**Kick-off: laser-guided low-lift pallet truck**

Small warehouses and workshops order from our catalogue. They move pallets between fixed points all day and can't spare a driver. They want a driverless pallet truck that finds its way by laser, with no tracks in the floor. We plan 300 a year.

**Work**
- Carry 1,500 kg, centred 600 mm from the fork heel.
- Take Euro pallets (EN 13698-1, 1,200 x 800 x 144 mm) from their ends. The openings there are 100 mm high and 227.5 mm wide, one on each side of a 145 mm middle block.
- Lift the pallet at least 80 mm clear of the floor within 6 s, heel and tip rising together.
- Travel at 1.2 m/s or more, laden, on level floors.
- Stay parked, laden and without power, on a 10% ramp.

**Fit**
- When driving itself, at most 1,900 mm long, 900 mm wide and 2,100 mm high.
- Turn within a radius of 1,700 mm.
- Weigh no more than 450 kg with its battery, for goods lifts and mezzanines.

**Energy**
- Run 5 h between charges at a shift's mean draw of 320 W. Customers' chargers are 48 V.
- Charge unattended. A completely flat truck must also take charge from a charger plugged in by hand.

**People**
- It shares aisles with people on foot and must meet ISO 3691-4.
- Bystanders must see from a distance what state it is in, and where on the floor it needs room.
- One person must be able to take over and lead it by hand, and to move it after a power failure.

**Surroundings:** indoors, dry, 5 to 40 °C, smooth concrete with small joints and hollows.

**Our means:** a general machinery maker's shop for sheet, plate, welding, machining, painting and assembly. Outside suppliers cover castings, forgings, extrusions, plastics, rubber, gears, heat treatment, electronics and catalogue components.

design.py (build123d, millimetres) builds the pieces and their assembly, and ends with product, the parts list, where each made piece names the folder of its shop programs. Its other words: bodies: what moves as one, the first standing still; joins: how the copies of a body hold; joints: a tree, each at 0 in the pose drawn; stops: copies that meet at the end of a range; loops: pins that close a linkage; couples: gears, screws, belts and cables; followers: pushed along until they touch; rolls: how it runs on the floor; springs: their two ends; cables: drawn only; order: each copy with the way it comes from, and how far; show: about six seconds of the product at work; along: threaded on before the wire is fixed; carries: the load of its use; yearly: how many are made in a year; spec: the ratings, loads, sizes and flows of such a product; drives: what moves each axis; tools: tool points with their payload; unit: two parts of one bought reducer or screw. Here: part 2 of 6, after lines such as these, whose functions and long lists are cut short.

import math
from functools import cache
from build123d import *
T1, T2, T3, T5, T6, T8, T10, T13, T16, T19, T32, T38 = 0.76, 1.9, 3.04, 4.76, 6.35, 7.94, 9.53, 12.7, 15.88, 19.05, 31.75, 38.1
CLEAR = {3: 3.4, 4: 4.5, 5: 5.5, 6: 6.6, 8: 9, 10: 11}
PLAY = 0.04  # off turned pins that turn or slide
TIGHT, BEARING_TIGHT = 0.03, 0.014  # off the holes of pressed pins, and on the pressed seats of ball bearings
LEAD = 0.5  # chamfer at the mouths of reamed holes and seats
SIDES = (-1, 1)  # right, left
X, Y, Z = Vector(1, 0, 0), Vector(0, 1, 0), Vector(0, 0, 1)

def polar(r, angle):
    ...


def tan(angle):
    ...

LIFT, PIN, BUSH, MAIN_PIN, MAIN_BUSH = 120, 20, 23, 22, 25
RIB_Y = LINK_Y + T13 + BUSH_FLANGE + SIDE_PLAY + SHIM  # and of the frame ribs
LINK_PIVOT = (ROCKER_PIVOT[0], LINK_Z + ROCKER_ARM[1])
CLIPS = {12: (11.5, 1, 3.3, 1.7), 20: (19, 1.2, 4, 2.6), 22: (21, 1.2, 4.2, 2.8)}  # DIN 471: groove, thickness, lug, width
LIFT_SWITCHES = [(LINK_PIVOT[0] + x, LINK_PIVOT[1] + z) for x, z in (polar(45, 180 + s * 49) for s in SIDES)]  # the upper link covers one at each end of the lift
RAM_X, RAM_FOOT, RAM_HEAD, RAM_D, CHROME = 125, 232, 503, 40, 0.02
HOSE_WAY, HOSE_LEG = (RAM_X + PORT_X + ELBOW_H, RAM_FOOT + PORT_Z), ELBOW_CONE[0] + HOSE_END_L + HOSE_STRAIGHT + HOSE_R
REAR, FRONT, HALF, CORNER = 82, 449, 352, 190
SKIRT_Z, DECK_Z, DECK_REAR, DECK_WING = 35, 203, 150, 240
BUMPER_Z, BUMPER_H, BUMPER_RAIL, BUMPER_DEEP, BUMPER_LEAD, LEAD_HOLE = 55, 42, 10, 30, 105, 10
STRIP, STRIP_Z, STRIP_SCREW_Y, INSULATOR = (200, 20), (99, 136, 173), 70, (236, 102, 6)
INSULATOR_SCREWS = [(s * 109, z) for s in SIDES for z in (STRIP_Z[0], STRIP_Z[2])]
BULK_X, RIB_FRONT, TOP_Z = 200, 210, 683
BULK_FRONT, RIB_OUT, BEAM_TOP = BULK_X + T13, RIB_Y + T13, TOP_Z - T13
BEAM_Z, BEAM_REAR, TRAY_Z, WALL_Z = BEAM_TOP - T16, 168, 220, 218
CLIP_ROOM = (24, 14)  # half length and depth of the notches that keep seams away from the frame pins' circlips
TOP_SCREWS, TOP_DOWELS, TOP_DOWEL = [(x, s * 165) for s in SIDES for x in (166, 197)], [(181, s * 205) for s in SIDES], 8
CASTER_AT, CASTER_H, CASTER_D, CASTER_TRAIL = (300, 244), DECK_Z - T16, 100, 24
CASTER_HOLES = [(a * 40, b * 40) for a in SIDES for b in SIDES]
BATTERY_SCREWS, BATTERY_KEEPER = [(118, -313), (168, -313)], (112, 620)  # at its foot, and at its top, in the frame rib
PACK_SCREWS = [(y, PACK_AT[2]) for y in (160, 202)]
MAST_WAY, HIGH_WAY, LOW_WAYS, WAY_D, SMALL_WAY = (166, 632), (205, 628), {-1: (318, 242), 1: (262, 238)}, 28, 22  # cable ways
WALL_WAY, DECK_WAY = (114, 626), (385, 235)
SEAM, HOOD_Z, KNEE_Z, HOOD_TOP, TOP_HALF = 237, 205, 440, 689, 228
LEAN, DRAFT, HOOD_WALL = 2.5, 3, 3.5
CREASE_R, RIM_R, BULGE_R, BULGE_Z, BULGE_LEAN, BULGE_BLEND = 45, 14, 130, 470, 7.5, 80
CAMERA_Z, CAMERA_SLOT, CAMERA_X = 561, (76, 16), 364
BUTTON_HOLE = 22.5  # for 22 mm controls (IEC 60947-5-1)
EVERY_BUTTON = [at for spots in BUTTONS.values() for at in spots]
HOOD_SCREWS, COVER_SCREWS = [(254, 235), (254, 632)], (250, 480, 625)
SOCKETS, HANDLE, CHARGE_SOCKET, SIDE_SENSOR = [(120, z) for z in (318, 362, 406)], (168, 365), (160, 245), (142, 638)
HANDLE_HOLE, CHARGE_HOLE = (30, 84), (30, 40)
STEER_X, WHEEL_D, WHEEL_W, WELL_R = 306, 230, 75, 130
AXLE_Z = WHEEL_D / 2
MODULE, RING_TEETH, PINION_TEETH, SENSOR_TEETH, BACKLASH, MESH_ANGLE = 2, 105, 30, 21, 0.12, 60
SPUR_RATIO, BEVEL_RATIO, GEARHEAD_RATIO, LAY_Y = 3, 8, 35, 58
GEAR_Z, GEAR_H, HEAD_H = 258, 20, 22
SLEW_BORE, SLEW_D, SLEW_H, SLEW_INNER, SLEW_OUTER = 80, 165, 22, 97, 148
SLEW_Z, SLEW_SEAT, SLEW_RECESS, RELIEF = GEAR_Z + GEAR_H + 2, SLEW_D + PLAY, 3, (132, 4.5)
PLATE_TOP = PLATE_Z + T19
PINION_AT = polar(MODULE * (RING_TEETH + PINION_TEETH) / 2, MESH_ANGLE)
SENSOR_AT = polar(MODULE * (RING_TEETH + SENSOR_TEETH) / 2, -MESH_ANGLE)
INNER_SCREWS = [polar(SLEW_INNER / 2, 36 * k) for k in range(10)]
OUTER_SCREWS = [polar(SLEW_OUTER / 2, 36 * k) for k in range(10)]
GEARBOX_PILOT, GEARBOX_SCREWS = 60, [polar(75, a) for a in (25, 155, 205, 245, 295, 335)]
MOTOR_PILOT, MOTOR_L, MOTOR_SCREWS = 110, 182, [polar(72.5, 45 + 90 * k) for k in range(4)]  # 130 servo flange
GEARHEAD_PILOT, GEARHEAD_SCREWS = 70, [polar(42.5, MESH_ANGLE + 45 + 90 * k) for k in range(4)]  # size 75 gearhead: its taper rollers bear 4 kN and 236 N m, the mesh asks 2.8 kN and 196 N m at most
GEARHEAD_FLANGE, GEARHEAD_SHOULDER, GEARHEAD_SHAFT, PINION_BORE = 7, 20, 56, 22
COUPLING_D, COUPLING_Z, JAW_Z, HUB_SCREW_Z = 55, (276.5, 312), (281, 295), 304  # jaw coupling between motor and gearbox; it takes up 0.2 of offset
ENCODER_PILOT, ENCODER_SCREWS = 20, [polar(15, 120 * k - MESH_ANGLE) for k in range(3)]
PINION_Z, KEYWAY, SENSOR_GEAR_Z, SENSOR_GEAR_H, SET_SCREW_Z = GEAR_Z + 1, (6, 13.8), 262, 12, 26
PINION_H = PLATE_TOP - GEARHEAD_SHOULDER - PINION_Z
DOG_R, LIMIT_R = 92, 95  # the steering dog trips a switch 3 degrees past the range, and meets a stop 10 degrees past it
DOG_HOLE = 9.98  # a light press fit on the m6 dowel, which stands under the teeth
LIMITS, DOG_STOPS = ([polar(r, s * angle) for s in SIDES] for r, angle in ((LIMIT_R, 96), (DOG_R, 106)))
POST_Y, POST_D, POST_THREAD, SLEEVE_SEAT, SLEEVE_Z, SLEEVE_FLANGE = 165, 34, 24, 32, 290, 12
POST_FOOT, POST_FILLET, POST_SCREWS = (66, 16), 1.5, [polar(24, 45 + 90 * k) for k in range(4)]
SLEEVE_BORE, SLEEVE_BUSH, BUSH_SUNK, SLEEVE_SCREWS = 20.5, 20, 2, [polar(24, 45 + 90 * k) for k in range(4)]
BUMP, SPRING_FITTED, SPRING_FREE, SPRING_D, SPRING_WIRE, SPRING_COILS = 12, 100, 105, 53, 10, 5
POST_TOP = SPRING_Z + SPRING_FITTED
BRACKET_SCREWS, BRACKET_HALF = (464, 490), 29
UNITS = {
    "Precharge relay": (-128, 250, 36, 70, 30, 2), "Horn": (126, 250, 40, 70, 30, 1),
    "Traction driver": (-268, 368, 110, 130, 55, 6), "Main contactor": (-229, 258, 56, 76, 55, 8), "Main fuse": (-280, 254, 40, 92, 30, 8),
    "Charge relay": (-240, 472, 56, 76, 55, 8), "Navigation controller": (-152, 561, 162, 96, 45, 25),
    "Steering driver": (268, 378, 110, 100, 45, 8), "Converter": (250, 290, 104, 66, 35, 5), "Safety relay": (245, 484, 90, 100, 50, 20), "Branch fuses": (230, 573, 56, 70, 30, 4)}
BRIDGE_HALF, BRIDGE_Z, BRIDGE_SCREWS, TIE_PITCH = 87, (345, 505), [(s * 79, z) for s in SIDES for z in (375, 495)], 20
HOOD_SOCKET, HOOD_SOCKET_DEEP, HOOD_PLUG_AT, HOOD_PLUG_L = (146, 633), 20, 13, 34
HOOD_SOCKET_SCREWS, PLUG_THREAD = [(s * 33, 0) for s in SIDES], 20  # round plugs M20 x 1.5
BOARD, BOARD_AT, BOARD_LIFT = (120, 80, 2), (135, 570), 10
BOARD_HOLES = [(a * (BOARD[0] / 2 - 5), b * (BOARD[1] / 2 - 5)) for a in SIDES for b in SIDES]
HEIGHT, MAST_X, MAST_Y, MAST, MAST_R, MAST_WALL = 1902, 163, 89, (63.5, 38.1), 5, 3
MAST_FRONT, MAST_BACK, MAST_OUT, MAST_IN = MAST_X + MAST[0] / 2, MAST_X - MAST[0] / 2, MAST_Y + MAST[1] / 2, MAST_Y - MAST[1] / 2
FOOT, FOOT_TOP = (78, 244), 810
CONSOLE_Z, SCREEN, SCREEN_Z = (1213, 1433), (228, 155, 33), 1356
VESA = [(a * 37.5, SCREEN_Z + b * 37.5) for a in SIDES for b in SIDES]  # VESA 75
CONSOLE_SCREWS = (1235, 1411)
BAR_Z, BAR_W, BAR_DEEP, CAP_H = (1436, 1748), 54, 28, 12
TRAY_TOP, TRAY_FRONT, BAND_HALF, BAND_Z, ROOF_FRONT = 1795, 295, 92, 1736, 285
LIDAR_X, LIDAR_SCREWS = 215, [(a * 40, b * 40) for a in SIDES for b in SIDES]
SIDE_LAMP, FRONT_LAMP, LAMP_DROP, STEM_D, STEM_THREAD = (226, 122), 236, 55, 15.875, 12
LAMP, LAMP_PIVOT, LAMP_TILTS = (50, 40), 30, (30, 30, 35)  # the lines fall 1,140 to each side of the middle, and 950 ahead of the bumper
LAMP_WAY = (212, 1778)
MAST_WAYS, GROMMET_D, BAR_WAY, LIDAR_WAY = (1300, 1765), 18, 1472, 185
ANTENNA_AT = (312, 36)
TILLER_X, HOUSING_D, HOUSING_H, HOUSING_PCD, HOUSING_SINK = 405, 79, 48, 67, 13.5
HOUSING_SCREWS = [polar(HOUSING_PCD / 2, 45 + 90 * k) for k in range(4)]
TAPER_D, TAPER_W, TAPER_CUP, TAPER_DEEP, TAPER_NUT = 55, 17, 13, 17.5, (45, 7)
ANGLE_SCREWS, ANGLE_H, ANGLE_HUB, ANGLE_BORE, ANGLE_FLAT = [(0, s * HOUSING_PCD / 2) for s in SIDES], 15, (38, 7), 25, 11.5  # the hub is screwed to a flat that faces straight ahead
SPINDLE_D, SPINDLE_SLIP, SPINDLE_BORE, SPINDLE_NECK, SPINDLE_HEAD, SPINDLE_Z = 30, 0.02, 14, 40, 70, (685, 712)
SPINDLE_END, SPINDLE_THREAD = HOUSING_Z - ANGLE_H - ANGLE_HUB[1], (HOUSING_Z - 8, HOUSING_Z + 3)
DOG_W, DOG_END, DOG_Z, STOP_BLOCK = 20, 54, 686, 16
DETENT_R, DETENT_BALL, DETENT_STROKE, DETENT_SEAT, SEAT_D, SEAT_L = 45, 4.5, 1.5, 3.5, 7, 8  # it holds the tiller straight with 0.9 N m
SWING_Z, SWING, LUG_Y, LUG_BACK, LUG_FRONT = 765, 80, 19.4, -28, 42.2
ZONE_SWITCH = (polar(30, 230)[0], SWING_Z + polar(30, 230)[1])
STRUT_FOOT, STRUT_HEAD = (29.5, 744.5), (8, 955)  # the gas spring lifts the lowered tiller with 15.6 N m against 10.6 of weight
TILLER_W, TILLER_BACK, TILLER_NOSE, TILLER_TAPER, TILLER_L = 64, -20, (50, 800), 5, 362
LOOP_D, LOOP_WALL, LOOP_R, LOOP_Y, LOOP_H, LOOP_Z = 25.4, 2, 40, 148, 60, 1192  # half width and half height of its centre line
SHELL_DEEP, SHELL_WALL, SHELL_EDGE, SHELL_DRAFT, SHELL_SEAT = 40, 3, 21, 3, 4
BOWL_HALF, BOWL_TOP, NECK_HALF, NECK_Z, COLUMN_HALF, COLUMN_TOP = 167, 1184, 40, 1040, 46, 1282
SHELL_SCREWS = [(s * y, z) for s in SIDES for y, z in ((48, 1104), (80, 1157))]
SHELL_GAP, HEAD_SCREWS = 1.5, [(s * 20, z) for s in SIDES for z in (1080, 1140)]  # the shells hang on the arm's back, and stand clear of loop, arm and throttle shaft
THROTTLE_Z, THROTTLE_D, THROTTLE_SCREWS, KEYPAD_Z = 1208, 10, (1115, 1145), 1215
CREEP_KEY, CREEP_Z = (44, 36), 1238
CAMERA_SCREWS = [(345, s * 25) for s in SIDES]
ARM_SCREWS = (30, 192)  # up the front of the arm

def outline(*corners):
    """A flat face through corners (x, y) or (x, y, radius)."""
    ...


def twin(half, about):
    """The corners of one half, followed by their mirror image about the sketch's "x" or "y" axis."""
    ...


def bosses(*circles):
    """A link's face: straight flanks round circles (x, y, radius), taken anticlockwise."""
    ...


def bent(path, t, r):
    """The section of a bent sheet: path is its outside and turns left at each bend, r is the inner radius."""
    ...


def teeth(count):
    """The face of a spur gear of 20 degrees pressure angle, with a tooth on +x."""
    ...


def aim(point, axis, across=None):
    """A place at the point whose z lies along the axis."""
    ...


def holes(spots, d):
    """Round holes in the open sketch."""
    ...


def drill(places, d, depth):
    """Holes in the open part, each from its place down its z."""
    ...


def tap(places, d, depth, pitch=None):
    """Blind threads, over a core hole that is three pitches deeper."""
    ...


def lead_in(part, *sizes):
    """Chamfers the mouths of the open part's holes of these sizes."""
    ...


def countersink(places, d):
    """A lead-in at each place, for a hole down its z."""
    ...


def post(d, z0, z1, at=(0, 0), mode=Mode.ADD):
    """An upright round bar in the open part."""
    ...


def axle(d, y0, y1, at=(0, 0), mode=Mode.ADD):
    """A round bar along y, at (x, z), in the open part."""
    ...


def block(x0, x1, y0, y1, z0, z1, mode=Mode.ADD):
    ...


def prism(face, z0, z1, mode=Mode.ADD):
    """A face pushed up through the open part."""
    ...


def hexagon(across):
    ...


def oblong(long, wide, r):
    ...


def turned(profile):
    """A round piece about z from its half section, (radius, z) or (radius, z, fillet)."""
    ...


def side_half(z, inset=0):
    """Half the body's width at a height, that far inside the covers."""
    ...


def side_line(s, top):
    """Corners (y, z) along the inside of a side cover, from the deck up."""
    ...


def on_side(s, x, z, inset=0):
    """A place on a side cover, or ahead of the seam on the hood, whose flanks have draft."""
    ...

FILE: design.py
def make_deck():
    front, half, mouth = FRONT - T6, HALF - T6, 60
    with BuildPart() as deck:
        with BuildSketch():
            add(outline(*twin([(DECK_REAR, DECK_WING, 12), (REAR, DECK_WING), (REAR, half), (front, half, CORNER - T6)], "x")))
            holes([(STEER_X, 0)], 2 * WELL_R)
            with Locations((front, 0)):
                Rectangle(80, 2 * mouth, mode=Mode.SUBTRACT)
            with Locations(*[(STEER_X, s * POST_Y) for s in SIDES]):
                holes(POST_SCREWS, CLEAR[10])  # the guide posts line up with their sleeves before they are tightened
            holes([(DECK_WAY[0], s * DECK_WAY[1]) for s in SIDES], WAY_D)  # for the cables of scanners, strips and bumper
            with Locations(*[(CASTER_AT[0], s * CASTER_AT[1]) for s in SIDES]):
                holes(CASTER_HOLES, 8)
        extrude(amount=-T16)
    return deck.part


def unit_holes(name):
    y, z, w, h = UNITS[name][:4]
    return [(y + a * (w / 2 - 8) * (w > 100), z + b * (h / 2 - 6)) for a in SIDES[:1 + (w > 100)] for b in SIDES]


def bulkhead(s):
    with BuildPart() as plate:
        with BuildSketch(Plane.YZ):
            add(outline((s * RIB_OUT, DECK_Z), *side_line(s, BEAM_Z), (s * RIB_OUT, BEAM_Z)))
            with Locations((s * RIB_OUT, LINK_PIVOT[1])):
                RectangleRounded(2 * CLIP_ROOM[1], 2 * CLIP_ROOM[0], 6, mode=Mode.SUBTRACT)
            holes([(s * MAST_Y, MAST_WAY[1])], SMALL_WAY)
            holes([(s * y, z) for y, z in (HIGH_WAY, LOW_WAYS[s])], WAY_D)
            holes([(s * POST_Y, z) for z in BRACKET_SCREWS], 8)
            holes([at for name in UNITS if UNITS[name][0] * s > 0 for at in unit_holes(name)], 4)
            holes([*[(s * HOOD_SOCKET[0] + y, HOOD_SOCKET[1]) for y, _ in HOOD_SOCKET_SCREWS], *[at for at in BRIDGE_SCREWS if at[0] * s > 0]], 4)
            if s > 0:
                holes(PACK_SCREWS, CLEAR[10])
        extrude(amount=T13)
        tap([on_side(s, T13 / 2, z) for z in COVER_SCREWS], 5, 14)
        if s > 0:
            tap([aim((T13, BOARD_AT[0] + a, BOARD_AT[1] + b), X) for a, b in BOARD_HOLES], 3, 7.5)
    return plate.part


def make_left_bulkhead():
    return bulkhead(1)


def make_right_bulkhead():
    return bulkhead(-1)


def make_cable_bridge():
    """Every cable that crosses the truck is tied to it, behind the traction motor."""
    low, top = BRIDGE_Z
    with BuildPart() as bridge:
        with BuildSketch(Plane.YZ):
            with Locations((0, (low + top) / 2)):
                RectangleRounded(2 * BRIDGE_HALF, top - low, 6)
                with GridLocations(2 * TIE_PITCH, TIE_PITCH, 3, (top - low) // TIE_PITCH):
                    SlotOverall(9, 3, mode=Mode.SUBTRACT)
            holes(BRIDGE_SCREWS, CLEAR[4])
        extrude(amount=T2)
    return bridge.part


def make_frame_rib():
    with BuildPart() as rib:
        with BuildSketch(Plane.XZ):
            add(outline((REAR, WALL_Z), (DECK_REAR, DECK_Z), (RIB_FRONT - 22, DECK_Z), (RIB_FRONT, DECK_Z + 40), (RIB_FRONT, BEAM_Z), (DECK_REAR, BEAM_Z), (DECK_REAR, BEAM_TOP), (REAR, BEAM_TOP)))
            holes([(RAM_X, RAM_FOOT), LINK_PIVOT], PIN)
            holes([(RAM_X, RAM_HEAD)], 40)  # the cylinder's top pin goes in through here
            holes([HOSE_WAY], WAY_D)
            holes(LIFT_SWITCHES, 12)
            holes([BATTERY_KEEPER], 6)
        extrude(amount=T13 / 2, both=True)
        lead_in(rib, PIN)
    return rib.part


def make_top_beam():
    notch = [(DECK_REAR, MAST_Y - 17), (MAST_WAY[0] + 18, MAST_Y - 17, 8), (MAST_WAY[0] + 18, MAST_Y + 17, 8), (DECK_REAR, MAST_Y + 17)]  # for the mast's plug
    with BuildPart() as beam:
        with BuildSketch():
            add(outline(*twin([(BEAM_REAR, RIB_Y, 8), (DECK_REAR, RIB_Y), *notch, (DECK_REAR, 226), (BULK_FRONT, 226), (BULK_FRONT, RIB_Y), (BEAM_REAR + 24, RIB_Y, 8)], "x")))
            holes(TOP_SCREWS, 10)
            holes(TOP_DOWELS, TOP_DOWEL - TIGHT)
        extrude(amount=-T16)
        countersink([Pos(*at) for at in TOP_DOWELS], TOP_DOWEL - TIGHT)
    return beam.part


def make_rear_wall():
    with BuildPart() as wall:
        with BuildSketch(Plane.YZ):
            add(outline((RIB_OUT, WALL_Z), (DECK_WING, WALL_Z), (DECK_WING, DECK_Z), *side_line(1, BEAM_TOP), (RIB_OUT, BEAM_TOP)))
            holes([WALL_WAY], SMALL_WAY)
        extrude(amount=T6 / 2, both=True)
    return wall.part


def make_battery_tray():
    with BuildPart() as tray:
        with BuildSketch():
            add(outline((REAR + T6, -RIB_OUT), (REAR + T6, -325), (BULK_X, -325), (BULK_X, -RIB_OUT)))
            with Locations((RAM_X, -RIB_OUT)):
                RectangleRounded(2 * CLIP_ROOM[0], 2 * CLIP_ROOM[1], 6, mode=Mode.SUBTRACT)
            holes(BATTERY_SCREWS, 6)
        extrude(amount=T6)
    return tray.part


def make_insulator():
    with BuildPart() as pad:
        with BuildSketch(Plane.YZ):
            with Locations((0, STRIP_Z[1])):
                RectangleRounded(*INSULATOR[:2], 4)
            holes([*INSULATOR_SCREWS, *[(s * STRIP_SCREW_Y, z) for s in SIDES for z in STRIP_Z]], 7.3)  # brass sleeves in these carry the screws' clamp
        extrude(amount=INSULATOR[2])
    return pad.part


def make_charging_strip():
    with BuildPart() as strip:
        with BuildSketch(Plane.YZ):
            RectangleRounded(*STRIP, 3)
            holes([(s * STRIP_SCREW_Y, 0) for s in SIDES], 5)
        extrude(amount=T6)
    return strip.part


# ---------------------------------------------------------------- Steering and suspension


PLATE_SEATS = [((0, 0), MOTOR_PILOT), (PINION_AT, GEARHEAD_PILOT), *[((0, s * POST_Y), SLEEVE_SEAT) for s in SIDES], (SENSOR_AT, ENCODER_PILOT)]


def drive_plate_outline():
    return outline(*twin([(-88, 55, 30), (-36, POST_Y + 31, 22), (46, POST_Y + 31, 22), (122, 150, 30)], "x"))


def make_drive_plate():
    """About the steering axis, underside at z = 0."""
    with BuildPart() as plate:
        with BuildSketch():
            add(drive_plate_outline())
            for at, d in PLATE_SEATS:
                holes([at], d)
            holes(LIMITS, 12)
            holes(DOG_STOPS, 10 - TIGHT)
            holes(OUTER_SCREWS, 5)
            holes(MOTOR_SCREWS, 8)
            with Locations(PINION_AT):
                holes(GEARHEAD_SCREWS, 6)
            with Locations(*[(0, s * POST_Y) for s in SIDES]):
                holes(SLEEVE_SCREWS, CLEAR[6])
            with Locations(SENSOR_AT):
                holes(ENCODER_SCREWS, CLEAR[3])
        extrude(amount=T19)
        post(SLEW_SEAT, 0, SLEW_RECESS, mode=Mode.SUBTRACT)
        post(RELIEF[0], 0, RELIEF[1], mode=Mode.SUBTRACT)  # clear of the inner ring
        countersink([aim((0, 0, 0), -Z)], SLEW_SEAT)
        for at, d in PLATE_SEATS:
            countersink([Pos(*at, T19)], d)
        countersink([aim((*at, 0), -Z) for at in DOG_STOPS], 10 - TIGHT)
    return plate.part


def make_slewing_gear():
    pilot = (SLEW_BORE - 0.04) / 2
    with BuildPart() as gear:
        with BuildSketch():
            add(teeth(RING_TEETH))
        extrude(amount=GEAR_H)
        add(turned([(0, GEAR_H), (57, GEAR_H), (57, GEAR_H + 2), (pilot, GEAR_H + 2), (pilot, GEAR_H + 5.5), (pilot - 0.5, GEAR_H + 6), (0, GEAR_H + 6)]))
        post(GEARBOX_PILOT, 0, GEAR_H, mode=Mode.SUBTRACT)
        post(GEARBOX_PILOT + 4, GEAR_H, GEAR_H + 6, mode=Mode.SUBTRACT)
        drill([Pos(*at, GEAR_H + 2) for at in INNER_SCREWS], CLEAR[5], GEAR_H + 2)
        drill([aim((*at, 0), -Z) for at in INNER_SCREWS], 10, 7)
        drill([Pos(*at, GEAR_H) for at in GEARBOX_SCREWS], 8, GEAR_H)
        drill([Pos(DOG_R, 0, GEAR_H)], DOG_HOLE, GEAR_H)
    return gear.part


def make_steering_pinion():
    with BuildPart() as pinion:
        with BuildSketch():
            add(teeth(PINION_TEETH))
        extrude(amount=GEAR_H)
        post(40, 0, PINION_H)
        post(PINION_BORE, 0, PINION_H, mode=Mode.SUBTRACT)
        countersink([Pos(0, 0, PINION_H)], PINION_BORE)
        block(0, KEYWAY[1], -KEYWAY[0] / 2, KEYWAY[0] / 2, 0, PINION_H, Mode.SUBTRACT)  # keyway DIN 6885, 6 x 6
    return pinion.part


def make_sensor_gear():
    with BuildPart() as gear:
        with BuildSketch():
            add(teeth(SENSOR_TEETH))
        extrude(amount=SENSOR_GEAR_H)
        post(24, 0, 32)
        post(10, 0, 32, mode=Mode.SUBTRACT)
        drill([aim((12, 0, SET_SCREW_Z), X)], 4, 12)
    return gear.part


def make_guide_post():
    """Its foot stands on the deck at z = 0; the springs press the drive unit onto its shoulder."""
    r, seat, shoulder, top, (foot, high) = (PIN - PLAY) / 2, POST_D / 2, SLEEVE_Z - DECK_Z, POST_TOP - DECK_Z, POST_FOOT
    with BuildPart() as guide:
        add(turned([(0, 0), (foot / 2, 0), (foot / 2, high), (seat, high, POST_FILLET), (seat, shoulder), (r, shoulder, POST_FILLET), (r, top - 0.8), (r - 0.8, top), (0, top)]))
        tap([Pos(0, 0, top)], 10, POST_THREAD)
        drill([Pos(*at, high) for at in POST_SCREWS], 10, high)
    return guide.part


def make_guide_sleeve():
    """A slip fit in the drive plate, to which its flange is screwed at z = 0; its top meets the spring bracket on a bump."""
    low, top, seat, r, free = SLEEVE_Z - PLATE_TOP, POST_TOP - BUMP - PLATE_TOP, (SLEEVE_SEAT - PLAY) / 2, BUSH / 2, SLEEVE_BORE / 2
    bore = [(r + LEAD, top), (r, top - LEAD), (r, top - SLEEVE_BUSH), (free, top - SLEEVE_BUSH), (free, low + BUSH_SUNK + SLEEVE_BUSH), (r, low + BUSH_SUNK + SLEEVE_BUSH), (r, low + LEAD), (r + LEAD, low)]  # the lower bush clears the post's fillet
    with BuildPart() as sleeve:
        add(turned([(seat - 0.8, low), (seat, low + 0.8), (seat, 0), (31, 0), (31, SLEEVE_FLANGE), (15.5, SLEEVE_FLANGE), (15.5, top - 0.8), (14.7, top), *bore]))
        drill([Pos(*at, SLEEVE_FLANGE) for at in SLEEVE_SCREWS], 6, SLEEVE_FLANGE)
    return sleeve.part


def make_wheel_spring():
    with BuildPart() as spring:
        post(SPRING_D, 0, SPRING_FITTED)
        post(SPRING_D - 2 * SPRING_WIRE, 0, SPRING_FITTED, mode=Mode.SUBTRACT)
    return spring.part


def make_spring_bracket():
    reach = STEER_X - BULK_FRONT
    with BuildPart() as bracket:
        with BuildSketch(Plane.XZ):
            add(bent([(0, BRACKET_SCREWS[1] + 14 - POST_TOP), (0, 0), (reach + BRACKET_HALF, 0)], T6, 11))
        extrude(amount=BRACKET_HALF, both=True)
        drill([Pos(reach, 0, T6)], CLEAR[10], T6)
        drill([aim((T6, 0, z - POST_TOP), X) for z in BRACKET_SCREWS], CLEAR[8], T6)
    return bracket.part


# ---------------------------------------------------------------- Hood and covers


@cache
def hood_skin(inset):
    """The hood's body, that far inside its outer face. It runs on past the trim lines, as the forming tool does."""
    back, low = SEAM - 30, HOOD_Z - 30
    grow = (HOOD_Z - low) * tan(LEAN) - inset
    half = lambda x: HALF + grow - (x - SEAM) * tan(DRAFT)
    with BuildPart() as skin:
        with BuildSketch(Plane.XY.offset(low)):
            add(outline(*twin([(0, half(0)), (FRONT + grow, half(FRONT + grow), CORNER + grow)], "x")))
        extrude(amount=HOOD_TOP + 20 - low, taper=LEAN)
        foot = Vector(FRONT - (BULGE_Z - HOOD_Z) * tan(LEAN), 0, BULGE_Z)
        up, out = Vector(polar(1, BULGE_LEAN)[1], 0, polar(1, BULGE_LEAN)[0]), Vector(polar(1, BULGE_LEAN)[0], 0, -polar(1, BULGE_LEAN)[1])
        with Locations(aim(foot - out * BULGE_R + up * 120, up, -out)):
            Cylinder(BULGE_R - inset, 400)  # the swell over the tiller bearing
        split(bisect_by=Plane(Vector(SEAM, 0, HOOD_TOP - inset), z_dir=(tan(DRAFT), 0, 1)), keep=Keep.BOTTOM)
        for s in SIDES:
            split(bisect_by=Plane(on_side(s, SEAM, HOOD_TOP, inset)), keep=Keep.BOTTOM)
        split(bisect_by=Plane.YZ.offset(back))
        blends = [e for e in skin.edges() if e.geom_type == GeomType.ELLIPSE and abs(e.center().Y) < BULGE_R and BULGE_Z - 30 < e.center().Z < HOOD_TOP - 40 and e.center().X > back + 1]
        fillet(blends, BULGE_BLEND + inset)
        shoulders = [f for s in SIDES for f in skin.faces().filter_by(Plane(on_side(s, SEAM, HOOD_TOP)))]
        fillet([e for f in shoulders for e in f.edges() if e.center().X > back + 1 and e.center().Z < HOOD_TOP - 25], CREASE_R - inset)
        top = skin.faces().filter_by(Plane(Vector(), z_dir=(tan(DRAFT), 0, 1)))[0]
        fillet([e for e in top.edges() if e.center().X > back + 1], RIM_R - inset)
    return skin.part


def tongue(gap=0):
    """Corners of the top plate's tongue, which fills the opening in the hood."""
    return [(370 + gap / 2, 148 + gap, 30 + gap), (480 + gap / 0.8, 0, 140 + gap)]


def hood_opening():
    return outline(*twin([(SEAM - 20, tongue(2)[0][1]), *tongue(2)], "x"))


def make_hood():
    with BuildPart() as hood:
        add(hood_skin(0))
        add(hood_skin(HOOD_WALL), mode=Mode.SUBTRACT)
        split(bisect_by=Plane.YZ.offset(SEAM))
        split(bisect_by=Plane.XY.offset(HOOD_Z))
        with BuildSketch(Plane.XY.offset(BEAM_TOP - 4)):
            add(hood_opening())
        extrude(amount=30, mode=Mode.SUBTRACT)
        with BuildSketch(Plane.YZ.offset(TILLER_X)):  # the depth camera looks through here
            with Locations((0, CAMERA_Z)):
                SlotOverall(*CAMERA_SLOT)
        extrude(amount=80, mode=Mode.SUBTRACT)
        drill([on_side(*b, -1) for b in EVERY_BUTTON], BUTTON_HOLE, 8)
        drill([on_side(s, x, z, -1) for s in SIDES for x, z in HOOD_SCREWS], CLEAR[6], 8)  # wide, so that the plastic can grow
    return hood.part


def side_cover(s):
    with BuildPart() as cover:
        with BuildSketch(Plane.YZ.offset(REAR)):
            add(bent([(s * side_half(z), z) for z in (HOOD_Z, KNEE_Z, TOP_Z)][::s], T2, 3))
        extrude(amount=SEAM - 2 - REAR)
        drill([on_side(s, BULK_X + T13 / 2, z, -1) for z in COVER_SCREWS], CLEAR[5], 4)
        drill([on_side(s, *SIDE_SENSOR, -1)], 30.5, 4)
        with Locations(on_side(s, *(CHARGE_SOCKET if s > 0 else HANDLE))):
            Box(*(CHARGE_HOLE if s > 0 else HANDLE_HOLE), 8, mode=Mode.SUBTRACT)
        if s < 0:
            drill([on_side(s, *at, -1) for at in SOCKETS], 16.2, 4)
    return cover.part


def make_left_cover():
    return side_cover(1)


def make_right_cover():
    return side_cover(-1)


def make_hood_tab():
    reach = (HOOD_SCREWS[0][0] - BULK_FRONT) / math.cos(math.radians(DRAFT)) - (HOOD_WALL + T6) * tan(DRAFT)
    with BuildPart() as tab:
        with BuildSketch():
            add(outline(*twin([(-reach, 14), (11, 14, 6)], "x")))
            holes([(0, 0)], 5)
        extrude(amount=-T6)
    return tab.part


# ---------------------------------------------------------------- Mast


def make_top_plate():
    with BuildPart() as plate:
        with BuildSketch():
            add(outline(*twin([(REAR, TOP_HALF), (SEAM - 2, TOP_HALF), (SEAM - 2, tongue()[0][1]), *tongue()], "x")))
            holes(TOP_SCREWS, CLEAR[10])
            holes(TOP_DOWELS, TOP_DOWEL + 0.1)  # the mast goes back on the same place
            holes([(MAST_WAY[0], s * MAST_Y) for s in SIDES], PLUG_THREAD)
            holes([(ANTENNA_AT[0], s * ANTENNA_AT[1]) for s in SIDES], 12)
            with Locations((TILLER_X, 0)):
                holes([(0, 0)], SPINDLE_NECK + 2)  # grease seals this gap
                holes([(-DETENT_R, 0)], SEAT_D - TIGHT)
        extrude(amount=-T13)
        with Locations(*[(TILLER_X + x, y, 0) for x, y in HOUSING_SCREWS]):
            CounterSinkHole(CLEAR[6] / 2, HOUSING_SINK / 2, counter_sink_angle=90)
        tap([aim((*at, -T13), -Z) for at in CAMERA_SCREWS], 4, 7)
        countersink([aim((*at, -T13), -Z) for at in TOP_DOWELS], TOP_DOWEL + 0.1)
    return plate.part


def make_mast_post():
    """The left one; its +y wall carries the light bar."""
    with BuildPart() as tube:
        with BuildSketch():
            RectangleRounded(*MAST, MAST_R)
            RectangleRounded(MAST[0] - 2 * MAST_WALL, MAST[1] - 2 * MAST_WALL, MAST_R - MAST_WALL, mode=Mode.SUBTRACT)
        extrude(amount=HEIGHT - T6 - TOP_Z)
        drill([aim((0, -MAST[1] / 2, z - TOP_Z), -Y) for z in MAST_WAYS], GROMMET_D, MAST_WALL)
        drill([aim((0, MAST[1] / 2, z - TOP_Z), Y) for z in (BAR_Z[0] + CAP_H / 2, BAR_Z[1] - CAP_H / 2)], 3, MAST_WALL)
        drill([aim((0, MAST[1] / 2, BAR_WAY - TOP_Z), Y)], 8.5, MAST_WALL)
        drill([aim((s * MAST[0] / 2, 0, z - TOP_Z), X * s) for s in SIDES for z in CONSOLE_SCREWS], 3, MAST_WALL)
    return tube.part


def make_foot_wall():
    """Two of these make the box."""
    with BuildPart() as wall:
        with BuildSketch():
            add(bent([(FOOT[0] / 2, T3 - FOOT[1] / 2), (FOOT[0] / 2, FOOT[1] / 2), (-FOOT[0] / 2, FOOT[1] / 2)], T3, 3.5))
        extrude(amount=FOOT_TOP - T3 - TOP_Z)
    return wall.part


def make_foot_cap():
    with BuildPart() as cap:
        with BuildSketch():
            RectangleRounded(*FOOT, 4)
            with Locations(*[(0, s * MAST_Y) for s in SIDES]):
                RectangleRounded(MAST[0] + 0.6, MAST[1] + 0.6, MAST_R, mode=Mode.SUBTRACT)
        extrude(amount=-T3)
    return cap.part


def make_screen_plate():
    with BuildPart() as plate:
        with BuildSketch(Plane.YZ):
            with Locations((0, sum(CONSOLE_Z) / 2)):
                RectangleRounded(2 * MAST_OUT - 10, CONSOLE_Z[1] - CONSOLE_Z[0], 3)
            holes(VESA, CLEAR[4])
            holes([(0, MAST_WAYS[0])], 28)
        extrude(amount=T3)
    return plate.part


def make_screen_cover():
    (low, top), between = CONSOLE_Z, MAST_IN - 1
    with BuildPart() as cover:  # its inner face lies on the posts at x = 0
        with BuildSketch(Plane.XZ):
            add(bent([(MAST[0] - 1, top), (-T2, top), (-T2, low), (MAST[0] - 1, low)], T2, 2))
        extrude(amount=between, both=True)
        with BuildSketch(Plane.YZ):
            with Locations((0, (low + top) / 2)):
                RectangleRounded(2 * MAST_OUT - 6, top - low - 16, 4)
        extrude(amount=-T2)
        drill([aim((0, s * MAST_Y, z), X) for s in SIDES for z in CONSOLE_SCREWS], CLEAR[3] + 0.2, T2)
    return cover.part


def make_head_plate():
    ear = SIDE_LAMP[1] + 16
    with BuildPart() as plate:
        with BuildSketch():
            add(outline(*twin([(MAST_BACK + 6, MAST_IN), (MAST_FRONT, MAST_IN), (MAST_FRONT, ear, 10), (SIDE_LAMP[0] + 22, ear, 12), (TRAY_FRONT, BAND_HALF - 12, 30)], "x")))
            holes([(LIDAR_X + x, y) for x, y in LIDAR_SCREWS], CLEAR[5])
            holes([(SIDE_LAMP[0], s * SIDE_LAMP[1]) for s in SIDES], 6)
            holes([(LIDAR_WAY, 0)], 22)
        extrude(amount=-T6)
    return plate.part


def make_head_band():
    with BuildPart() as band:
        with BuildSketch():
            add(bent(twin([(MAST_FRONT, -BAND_HALF), (TRAY_FRONT - 4, -BAND_HALF)], "x"), T2, 38))
        extrude(amount=TRAY_TOP - T6 - BAND_Z)
        axle(LEAD_HOLE, -MAST_OUT, MAST_OUT, (LAMP_WAY[0], LAMP_WAY[1] - BAND_Z), Mode.SUBTRACT)  # for the projectors' cables
    return band.part


def make_roof():
    with BuildPart() as roof:
        with BuildSketch():
            add(outline(*twin([(MAST_BACK - 5, MAST_OUT + 5, 6), (MAST_FRONT + 20, MAST_OUT + 5, 30), (ROOF_FRONT, 60, 30)], "x")))
        extrude(amount=-T6)
    return roof.part


def make_lamp_stem():
    with BuildPart() as stem:
        post(STEM_D, -LAMP_DROP, 0)
        tap([aim((0, 0, -LAMP_DROP), -Z)], 6, STEM_THREAD)
    return stem.part


def make_lamp_bracket():
    """It hangs from z = 0. Two screws clamp its ears to the projector, at any tilt."""
    half = LAMP[0] / 2 + T2
    with BuildPart() as bracket:
        with BuildSketch(Plane.XZ):
            add(bent([(half, -LAMP_PIVOT - 12), (half, 0), (-half, 0), (-half, -LAMP_PIVOT - 12)], T2, 2))
        extrude(amount=10, both=True)
        with BuildSketch(Plane.YZ):
            add(outline(*twin([(10, 0), (10, -LAMP_PIVOT - 9, 8)], "y")))
            holes([(0, -LAMP_PIVOT)], CLEAR[5])
        extrude(amount=half, both=True, mode=Mode.INTERSECT)
        drill([Pos()], CLEAR[6], T2)
    return bracket.part


def bar_section(inset):
    return outline(*twin([(BAR_W / 2 - inset, 0), (BAR_W / 2 - inset, BAR_DEEP - inset, 11 - inset)], "y"))


def make_light_diffuser():
    with BuildPart() as diffuser:
        with BuildSketch():
            add(bar_section(0))
            add(bar_section(2), mode=Mode.SUBTRACT)
        extrude(amount=(BAR_Z[1] - BAR_Z[0]) / 2 - CAP_H, both=True)
    return diffuser.part


def make_light_cap():
    with BuildPart() as cap:
        with BuildSketch():
            add(bar_section(0))
        extrude(amount=-CAP_H)
        drill([aim((0, BAR_DEEP, -CAP_H / 2), Y)], CLEAR[3], BAR_DEEP)
    return cap.part


def make_camera_bracket():
    low = CAMERA_Z - 14
    with BuildPart() as bracket:
        with BuildSketch(Plane.XZ):
            add(bent([(CAMERA_X, low), (CAMERA_X, BEAM_TOP), (CAMERA_SCREWS[0][0] - 9, BEAM_TOP)], T3, 3.5))
        extrude(amount=36, both=True)
        drill([Pos(*at, BEAM_TOP) for at in CAMERA_SCREWS], CLEAR[4], T3)
        drill([aim((CAMERA_X, y, CAMERA_Z), X) for _, y in CAMERA_SCREWS], CLEAR[4], T3)
    return bracket.part


# ---------------------------------------------------------------- Tiller, about its upright axis


def make_tiller_housing():
    r, seat, shoulder = HOUSING_D / 2, (TAPER_D - TIGHT) / 2, 24
    with BuildPart() as housing:  # the bearings' cups are pressed in from both ends
        add(turned([(seat + LEAD, 0), (r, 0), (r, HOUSING_H), (seat + LEAD, HOUSING_H), (seat, HOUSING_H - LEAD), (seat, HOUSING_H - TAPER_DEEP), (shoulder, HOUSING_H - TAPER_DEEP), (shoulder, TAPER_DEEP), (seat, TAPER_DEEP), (seat, LEAD)]))
        tap([Pos(*at, HOUSING_H) for at in HOUSING_SCREWS], 6, 15)
        tap([aim((*at, 0), -Z) for at in ANGLE_SCREWS], 4, 9)
    return housing.part


def make_tiller_spindle():
    """Hollow for the cables. Both cones slide on, and a nut M30 x 1.5 takes up their play; the sensor's hub sits below it."""
    r, stub, neck, head, bore = (SPINDLE_D - SPINDLE_SLIP) / 2, (ANGLE_BORE - PLAY) / 2, SPINDLE_NECK / 2, SPINDLE_HEAD / 2, SPINDLE_BORE / 2
    end, step, shoulder = SPINDLE_END, SPINDLE_THREAD[0], BEAM_TOP - TAPER_DEEP + TAPER_W
    with BuildPart() as spindle:
        add(turned([(bore, end), (stub - LEAD, end), (stub, end + LEAD), (stub, step), (r - 1, step), (r, step + 1), (r, shoulder), (neck, shoulder), (neck, SPINDLE_Z[0]),
                    (head, SPINDLE_Z[0]), (head, SPINDLE_Z[1] - 1.5), (head - 1.5, SPINDLE_Z[1]), (bore, SPINDLE_Z[1])]))
        block(ANGLE_FLAT, r, -r, r, end, end + ANGLE_HUB[1], Mode.SUBTRACT)
    return spindle.part


def make_tiller_dog():
    with BuildPart() as dog:  # it carries the detent and meets a stop at each end of the turn
        with BuildSketch():
            add(outline(*twin([(-DOG_END, DOG_W / 2, 3), (0, DOG_W / 2)], "x")))
            holes([(0, 0)], SPINDLE_HEAD)
            holes([(-DETENT_R, 0)], 8)
        extrude(amount=T13)
    return dog.part


def make_tiller_stop():
    with BuildPart() as stop:
        prism(oblong(STOP_BLOCK, STOP_BLOCK, 2), 0, T13)
    return stop.part

def make_tiller_lug():
    """Its rear step stops the arm upright, its front edge stops it lowered."""
    with BuildPart() as lug:
        with BuildSketch(Plane.XZ):
            add(outline((LUG_BACK, SPINDLE_Z[1]), (LUG_FRONT, SPINDLE_Z[1]), (LUG_FRONT, STRUT_FOOT[1] + 11, 10), (0, SWING_Z + 6), (0, SWING_Z), (LUG_BACK, SWING_Z, 4)))
            with Locations((0, SWING_Z)):
                Circle(14.5)
            holes([(0, SWING_Z)], 14)
            holes([STRUT_FOOT], 8 - TIGHT)
            holes([ZONE_SWITCH], 8)
        extrude(amount=T8 / 2, both=True)
        lead_in(lug, 14, 8 - TIGHT)
    return lug.part


def on_tiller(back, up):
    """(x, z) of a point that far behind the arm's slanting front, and that far up along it."""
    c, s = polar(1, TILLER_TAPER)
    return TILLER_NOSE[0] - back * c - up * s, TILLER_NOSE[1] - back * s + up * c


ARM_FRONT = [aim((on_tiller(0, up)[0], 0, on_tiller(0, up)[1]), (polar(1, TILLER_TAPER)[0], 0, polar(1, TILLER_TAPER)[1])) for up in ARM_SCREWS]


def make_tiller_arm():
    """The tongue at its foot covers the switch from 15 to 70 degrees of swing; at both ends the truck brakes."""
    x, z = TILLER_NOSE
    top = on_tiller((on_tiller(0, TILLER_L)[0] - TILLER_BACK) / polar(1, TILLER_TAPER)[0], TILLER_L)
    along = Vector(on_tiller(0, 1)[0] - x, 0, on_tiller(0, 1)[1] - z)
    with BuildPart() as arm:
        with BuildSketch(Plane(Vector(x, 0, z) - along * 80, x_dir=Y.cross(along), z_dir=along)):
            add(bent(twin([(-90, -TILLER_W / 2), (0, -TILLER_W / 2)], "x"), T3, 3.5))
        extrude(amount=TILLER_L + 80)
        with BuildSketch(Plane.XZ):
            add(outline(on_tiller(-5, 0), on_tiller(-5, TILLER_L), top, (TILLER_BACK, SWING_Z - 4, 10), (-11, SWING_Z - 35, 4), (14, SWING_Z - 35, 4), (15, SWING_Z - 17, 3), (*on_tiller(9, -48), 14), on_tiller(9, 0)))
            holes([(0, SWING_Z)], 12)
            holes([STRUT_HEAD], 8 - TIGHT)
        extrude(amount=TILLER_W, both=True, mode=Mode.INTERSECT)
        axle(12.5, -TILLER_W, TILLER_W, (0, LOOP_Z - LOOP_H), Mode.SUBTRACT)  # vents the loop
        drill(ARM_FRONT, 4, T3)  # it hangs by these while it is coated, and two screws close them
        countersink([aim((0, s * TILLER_W / 2, SWING_Z), Y * s) for s in SIDES], 12)
    return arm.part


def make_tiller_back():
    half = TILLER_W / 2 - T3
    with BuildPart() as back:
        with BuildSketch(Plane.YZ):
            add(outline(*twin([(half, SWING_Z), (half, on_tiller(40, TILLER_L)[1])], "y")))
            holes([*HEAD_SCREWS, *[(0, z) for z in THROTTLE_SCREWS]], 4)
        extrude(amount=T5)
    return back.part


def loop_path():
    with BuildLine(Plane.YZ) as path:
        FilletPolyline(*twin([(TILLER_W / 2, -LOOP_H), (LOOP_Y, -LOOP_H), (LOOP_Y, LOOP_H)], "y"), radius=LOOP_R)
    return path.wire()


def loop(d, bore=0):
    with BuildPart() as ring:
        with BuildSketch(Plane((0, TILLER_W / 2, -LOOP_H), z_dir=Y)):
            Circle(d / 2)
            if bore:
                Circle(bore / 2, mode=Mode.SUBTRACT)
        sweep(path=loop_path())
    return ring.part


def make_grip_loop():
    return loop(LOOP_D, LOOP_D - 2 * LOOP_WALL)


def head_skin(inset):
    """Half the tiller head, that far inside its outer face: parting at z = 0, y up, x across."""
    corners = [(NECK_HALF, NECK_Z, 25), (NECK_HALF + 4, 1074, 14), (BOWL_HALF - 3, 1126, 56), (BOWL_HALF + 3, BOWL_TOP + 6, 24), (COLUMN_HALF, BOWL_TOP, 6), (COLUMN_HALF, COLUMN_TOP, 25)]
    with BuildPart() as skin:
        with BuildSketch():
            add(outline(*twin(corners, "y")))
            if inset:
                offset(amount=-inset)
        extrude(amount=SHELL_DEEP - inset, taper=SHELL_DRAFT)
        fillet(skin.faces().sort_by(Axis.Z)[-1].edges(), SHELL_EDGE - inset)
    return skin.part


def screw_well(foot=0):
    """Above a pillar that starts that far from the parting."""
    return turned([(0, foot + SHELL_SEAT), (4.3, foot + SHELL_SEAT), (5, SHELL_DEEP + 1), (0, SHELL_DEEP + 1)])


def head_shell(s):
    """The front half (1) takes the screws of the seam; the rear half (-1) takes their heads, and stands on the arm's back on four more pillars."""
    seam, feet = [Pos(y, z, 0) for y, z in SHELL_SCREWS], [Pos(y, z, -TILLER_BACK) for y, z in HEAD_SCREWS]
    arm = on_tiller(0, NECK_Z - TILLER_NOSE[1])[0] if s > 0 else -TILLER_BACK
    with BuildPart() as shell:
        add(head_skin(0))
        add(head_skin(SHELL_WALL), mode=Mode.SUBTRACT)
        with BuildPart() as pillars:
            with Locations(*seam, *feet * (s < 0)):
                Cone(3.8 if s > 0 else 6.5, 4.2 if s > 0 else 7.2, SHELL_DEEP, align=(Align.CENTER, Align.CENTER, Align.MIN))
            add(head_skin(SHELL_WALL / 2), mode=Mode.INTERSECT)
        with Locations(aim((0, LOOP_Z, 0), Y, Z)):
            add(loop(LOOP_D + 2 * SHELL_GAP), mode=Mode.SUBTRACT)
        with BuildSketch(Plane.XZ.offset(1 - NECK_Z)):  # the arm passes through here
            add(outline(*twin([(TILLER_W / 2 + SHELL_GAP + 0.5, 0), (TILLER_W / 2 + SHELL_GAP, arm + SHELL_GAP)], "y")))
        extrude(amount=-31, mode=Mode.SUBTRACT)
        block(-10.2, 10.2, COLUMN_TOP - 8, COLUMN_TOP + 1, -1, 10.2, Mode.SUBTRACT)  # the belly switch's neck
        with Locations((0, THROTTLE_Z, 0)):
            Cylinder(THROTTLE_D / 2 + SHELL_GAP, 3 * COLUMN_HALF, rotation=(0, 90, 0), mode=Mode.SUBTRACT)
        if s > 0:
            with Locations(*seam):
                add(turned([(0, 0), (1.6, 0), (1.25, SHELL_DEEP - 4), (0, SHELL_DEEP - 4)]), mode=Mode.SUBTRACT)
        else:
            drill([at * Rot(180, 0, 0) for at in seam + feet], CLEAR[4], SHELL_SEAT)
            for spots, foot in ((SHELL_SCREWS, 0), (HEAD_SCREWS, -TILLER_BACK)):
                with Locations(*spots):
                    add(screw_well(foot), mode=Mode.SUBTRACT)
        drill([Pos(0, CREEP_Z if s > 0 else KEYPAD_Z + 22, SHELL_DEEP)], 6, SHELL_WALL + 1)  # for the keys' leads
    return shell.part


def make_front_shell():
    return head_shell(1)


def make_rear_shell():
    return head_shell(-1)


def make_lamp_board():
    with BuildPart() as board:  # switches lamps, horn, relays and lowering valve
        with BuildSketch():
            Rectangle(*BOARD[:2])
            holes(BOARD_HOLES, 3.2)
        extrude(amount=BOARD[2])
    return board.part


# ---------------------------------------------------------------- Standard parts

CAP_HEADS = {3: (5.5, 2.5), 4: (7, 3), 5: (8.5, 4), 6: (10, 5), 8: (13, 6), 10: (16, 8)}  # ISO 4762: head, key
SMALL_KEYS = {3: 2, 4: 2.5, 5: 3, 6: 4}  # ISO 7380 and ISO 10642


@cache
def screw(standard, d, length):
    r = d / 2
    head, key, top = {
        "ISO4762": lambda: ([(r, 0), (CAP_HEADS[d][0] / 2, 0), (CAP_HEADS[d][0] / 2, 0.9 * d), (0.45 * CAP_HEADS[d][0], d)], CAP_HEADS[d][1], d),
        "ISO7380": lambda: ([(r, 0), (0.95 * d, 0), (0.95 * d, 0.1 * d), (0.8 * d, 0.3 * d), (0.42 * d, 0.55 * d)], SMALL_KEYS[d], 0.55 * d),
        "ISO10642": lambda: ([(r, -0.62 * d), (1.12 * d, 0)], SMALL_KEYS[d], 0),
        "ISO4026": lambda: ([(r, 0)], r, 0),
        "TAPPING": lambda: ([(r, 0), (0.95 * d, 0), (0.95 * d, 0.48 * d), (0.63 * d, 0.83 * d)], 2.5, 0.83 * d)}[standard]()
    with BuildPart() as part:
        add(turned([(0, -length), (r - 0.5, -length), (r, 0.5 - length), *head, (0, top)]))
        prism(hexagon(key), top - 0.45 * d, top, Mode.SUBTRACT)
    return part.part


@cache
def ring(bore, outside, high):
    return turned([(bore / 2, 0), (outside / 2, 0), (outside / 2, high), (bore / 2, high)])


@cache
def nut(d, across, high):
    with BuildPart() as part:
        prism(hexagon(across), 0, high)
        post(d, 0, high, mode=Mode.SUBTRACT)
    return part.part


@cache
def dowel(d, length):
    r, lead = d / 2, d / 10
    return turned([(0, 0), (r - lead, 0), (r, lead), (r, length - lead), (r - lead, length), (0, length)])


@cache
def circlip(d):
    groove, thick, lug, wide = CLIPS[d]
    with BuildPart() as clip:
        post(groove + 1.6 * wide, 0, thick, (0, 0.2 * wide))
        block(-0.1 * d - lug, 0.1 * d + lug, -0.3 * groove, -groove / 2 - lug, 0, thick)
        post(groove + 2 * lug, 0, thick, mode=Mode.INTERSECT)
        post(groove, 0, thick, mode=Mode.SUBTRACT)
        block(-0.09 * d, 0.09 * d, 0, -d, 0, thick, Mode.SUBTRACT)
    return clip.part


@cache
def flanged_bush(bore, outside, length, flange):
    """The flange stands on z = 0."""
    wall = (outside - bore) / 2
    return turned([(bore / 2, wall), (bore / 2, wall - length), (outside / 2 - 0.3, wall - length), (outside / 2, wall - length + 0.8), (outside / 2, 0), (flange / 2, 0), (flange / 2, wall)])


@cache
def wrapped_bush(bore, outside, length):
    r = outside / 2
    return turned([(bore / 2, 0), (r - 0.3, 0), (r, 0.8), (r, length - 0.8), (r - 0.3, length), (bore / 2, length)])


def make_taper_cup():
    """Its back lies on z = 0; its raceway opens at 16 degrees."""
    return turned([(22.1, 0), (TAPER_D / 2, 0, 1), (TAPER_D / 2, TAPER_CUP), (22.1 + TAPER_CUP * tan(16), TAPER_CUP)])


def make_taper_cone():
    """With its rollers and cage as one ring."""
    bore = SPINDLE_D / 2
    return turned([(bore, 0), (17.7, 0), (17.7, 2), (22.05 + 2 * tan(16), 2), (22.05 + 14 * tan(16), 14), (21.6, 14), (21.6, TAPER_W), (bore, TAPER_W, 1)])


def make_spindle_nut():
    d, high = TAPER_NUT
    with BuildPart() as lock:
        add(turned([(SPINDLE_D / 2, 0), (19, 0), (d / 2, 2), (d / 2, high), (SPINDLE_D / 2, high)]))
        with PolarLocations(d / 2, 4):
            Box(4, 5, 2 * high, mode=Mode.SUBTRACT)
    return lock.part


GREASE_NIPPLE_D = 6  # thread, major diameter
GREASE_NIPPLE_DEEP = 5.5  # length of the thread
GREASE_NIPPLE_AF = 7  # hexagon, across flats
GREASE_NIPPLE_BODY = 3  # height of the hexagon
GREASE_NIPPLE_ANGLE = 0  # the head's lean from the thread's axis
GREASE_NIPPLE_Z = 3  # height at which the head's axis leaves the thread's
GREASE_NIPPLE_OUT = 0  # along the head's axis to its foot
GREASE_NIPPLE_HEAD = 6.5  # diameter of the head's bead, which the coupler grips


def make_grease_nipple_nipple():
    lean = math.radians(GREASE_NIPPLE_ANGLE)
    along = (math.sin(lean), 0, math.cos(lean))
    with BuildPart() as nipple:
        Cylinder(GREASE_NIPPLE_D / 2, GREASE_NIPPLE_DEEP, align=(Align.CENTER, Align.CENTER, Align.MAX))
        chamfer(nipple.edges().group_by(Axis.Z)[0], 0.6)
        with BuildSketch():
            RegularPolygon(GREASE_NIPPLE_AF / 2, 6, major_radius=False, rotation=30)  # a flat faces +x
        extrude(amount=GREASE_NIPPLE_BODY)
        with BuildSketch(Plane(origin=(0, 0, GREASE_NIPPLE_Z), x_dir=(along[2], 0, -along[0]), z_dir=(0, -1, 0))):  # half the head
            f = GREASE_NIPPLE_OUT
            Polygon((0, 0), (3, 0), (3, f), (2.45, f + 1.4), (2.45, f + 2.8), (GREASE_NIPPLE_HEAD / 2, f + 3.8), (GREASE_NIPPLE_HEAD / 2, f + 4.9), (1.6, f + 7.5), (0, f + 7.5), align=None)
        revolve(axis=Axis((0, 0, GREASE_NIPPLE_Z), along))
        with Locations(Plane(origin=(0, 0, GREASE_NIPPLE_Z), x_dir=(along[2], 0, -along[0]), z_dir=along).offset(GREASE_NIPPLE_OUT + 7.5)):
            Cylinder(1, 1, mode=Mode.SUBTRACT)
            with Locations((0, 0, -0.9)):
                Sphere(0.9)  # the ball that closes it
        with Locations((0, 0, -GREASE_NIPPLE_DEEP)):
            Cylinder(1.25, GREASE_NIPPLE_DEEP + GREASE_NIPPLE_Z, align=(Align.CENTER, Align.CENTER, Align.MIN), mode=Mode.SUBTRACT)
    return nipple.part


def make_piston_seal():
    return turned([(22.5, 3.9), (21.5, 7), (20.6, 7), (19.5, 5.7), (20.25, 2.8), (20.35, 0), (24.65, 0), (24.75, 2.8), (25.5, 5.7), (24.4, 7), (23.5, 7)])


def make_o_ring():
    with BuildPart() as seal:
        Torus(13.5, 1)
    return seal.part


def make_wiper():
    return turned([(20.5, 0), (24, 0), (24, 5), (21.5, 5), (20.5, 7), (19.8, 7), (20, 5)])


def make_standoff():
    with BuildPart() as standoff:
        prism(hexagon(5.5), 0, BOARD_LIFT)
        post(3, -6, 0)
        post(3, BOARD_LIFT - 6, BOARD_LIFT, mode=Mode.SUBTRACT)
    return standoff.part


# ---------------------------------------------------------------- Bought units of the running gear

RACE = 62  # the crossed rollers' circle


def make_slewing_outer_ring():
    with BuildPart() as outer:
        add(turned([(RACE + 0.25, 0), (SLEW_D / 2 - 1, 0), (SLEW_D / 2, 1), (SLEW_D / 2, SLEW_H - 1), (SLEW_D / 2 - 1, SLEW_H), (RACE + 0.25, SLEW_H), (RACE + 0.25, 17.2), (RACE + 6.45, 11), (RACE + 0.25, 4.8)]))
        drill([aim((*at, 0), -Z) for at in OUTER_SCREWS], 5.5, SLEW_H)
        drill([aim((*at, 0), -Z) for at in OUTER_SCREWS], 9.5, 5.4)
    return outer.part


def make_slewing_inner_ring():
    with BuildPart() as inner:
        add(turned([(SLEW_BORE / 2 + 1, 0), (RACE - 0.25, 0), (RACE - 0.25, 4.8), (RACE, 4.8), (RACE + 6.2, 11), (RACE, 17.2), (RACE - 0.25, 17.2), (RACE - 0.25, SLEW_H), (SLEW_BORE / 2, SLEW_H), (SLEW_BORE / 2, 1)]))
        drill([Pos(*at, SLEW_H) for at in INNER_SCREWS], 5, SLEW_H)
    return inner.part


INPUT_R, BEVEL_R, SPUR_Z = LAY_Y / (1 + SPUR_RATIO), 60, (GEAR_Z - 17, GEAR_Z - 5)
WEB_Y, HUB_Y = (-4, 8), 24  # the wheel's web, and the back of the gearbox's flange


def make_gearbox_case():
    """Head with the spur stage, leg with the layshaft, and the bevel wheel's drum beside the wheel."""
    with BuildPart() as case:
        prism(bosses((0, 0, 85), (0, LAY_Y, 50)), GEAR_Z - HEAD_H, GEAR_Z)
        post(GEARBOX_PILOT - PLAY, GEAR_Z, GEAR_Z + 18)
        prism(oblong(70, 52, 12).translate(Y * 68), AXLE_Z, GEAR_Z - HEAD_H)
        axle(140, 42, 92, (0, AXLE_Z))
        axle(76, 92, 105, (0, AXLE_Z))
        axle(60, HUB_Y + 0.3, 42, (0, AXLE_Z))
        for d, at in ((2 * INPUT_R + 1, 0), (2 * (LAY_Y - INPUT_R) + 1, LAY_Y)):
            post(d, SPUR_Z[0] - 0.2, SPUR_Z[1] + 0.2, (0, at), Mode.SUBTRACT)
        post(2 * INPUT_R + 0.1, SPUR_Z[0], GEAR_Z, mode=Mode.SUBTRACT)
        post(40.1, GEAR_Z - 0.2, GEAR_Z + 18, mode=Mode.SUBTRACT)
        post(48.2, GEAR_Z + 3.8, GEAR_Z + 14.2, mode=Mode.SUBTRACT)
        post(17.1, AXLE_Z + BEVEL_R - 15, SPUR_Z[0], (0, LAY_Y), Mode.SUBTRACT)
        axle(40.1, HUB_Y, 100.3, (0, AXLE_Z), Mode.SUBTRACT)
        axle(2 * BEVEL_R + 6, LAY_Y + 6, 82.2, (0, AXLE_Z), Mode.SUBTRACT)
        drill([Pos(*at, GEAR_Z) for at in GEARBOX_SCREWS], CLEAR[8], HEAD_H)
    return case.part


def jaws(start, wide, z0, z1):
    """Three jaws of one half of the coupling, to be added to the open part."""
    with BuildSketch(Plane.XY.offset(z0)) as sectors:
        for k in range(3):
            add(outline((0, 0), *[polar(COUPLING_D, start + 120 * k + s * wide / 2) for s in SIDES]))
        Circle(COUPLING_D / 2, mode=Mode.INTERSECT)
        holes([(0, 0)], 32)
    return extrude(sectors.sketch, amount=z1 - z0, mode=Mode.PRIVATE)


def make_gearbox_input():
    """It ends in the lower half of the coupling; the motor's shaft hangs free in its bore."""
    with BuildPart() as shaft:
        post(2 * INPUT_R - 0.2, SPUR_Z[0], GEAR_Z)
        post(40, GEAR_Z, COUPLING_Z[0])
        post(48, GEAR_Z + 4, GEAR_Z + 14)  # its bearing
        post(COUPLING_D, COUPLING_Z[0], JAW_Z[0])
        add(jaws(0, 36, JAW_Z[0], JAW_Z[1] - 2))
        post(24, PLATE_TOP - 57, JAW_Z[0], mode=Mode.SUBTRACT)
    return shaft.part


def make_coupling_spider():
    with BuildPart() as spider:
        post(31, JAW_Z[0], JAW_Z[1])
        for start in (30, 90):
            with BuildSketch(Plane.XY.offset(JAW_Z[0] + 1)):
                for k in range(3):
                    add(outline((0, 0), *[polar(COUPLING_D / 2 - 0.5, start + 120 * k + s * 12) for s in SIDES]))
            extrude(amount=JAW_Z[1] - JAW_Z[0] - 2)
        post(24, *JAW_Z, mode=Mode.SUBTRACT)
    return spider.part


def make_coupling_hub():
    with BuildPart() as hub:
        post(COUPLING_D, JAW_Z[1], COUPLING_Z[1])
        add(jaws(60, 36, JAW_Z[0] + 2, JAW_Z[1]))
        post(22, JAW_Z[1], COUPLING_Z[1], mode=Mode.SUBTRACT)
        block(0, KEYWAY[1], -KEYWAY[0] / 2, KEYWAY[0] / 2, JAW_Z[1], COUPLING_Z[1], Mode.SUBTRACT)
        drill([aim((COUPLING_D / 2, 0, HUB_SCREW_Z), X)], 5, COUPLING_D / 2)
    return hub.part


def make_gearbox_layshaft():
    low, r = AXLE_Z + BEVEL_R, BEVEL_R / BEVEL_RATIO
    return turned([(0, low - 14), (r - 1.8, low - 14), (r, low), (8.5, low), (8.5, SPUR_Z[0]), (LAY_Y - INPUT_R, SPUR_Z[0]), (LAY_Y - INPUT_R, SPUR_Z[1]), (0, SPUR_Z[1])])
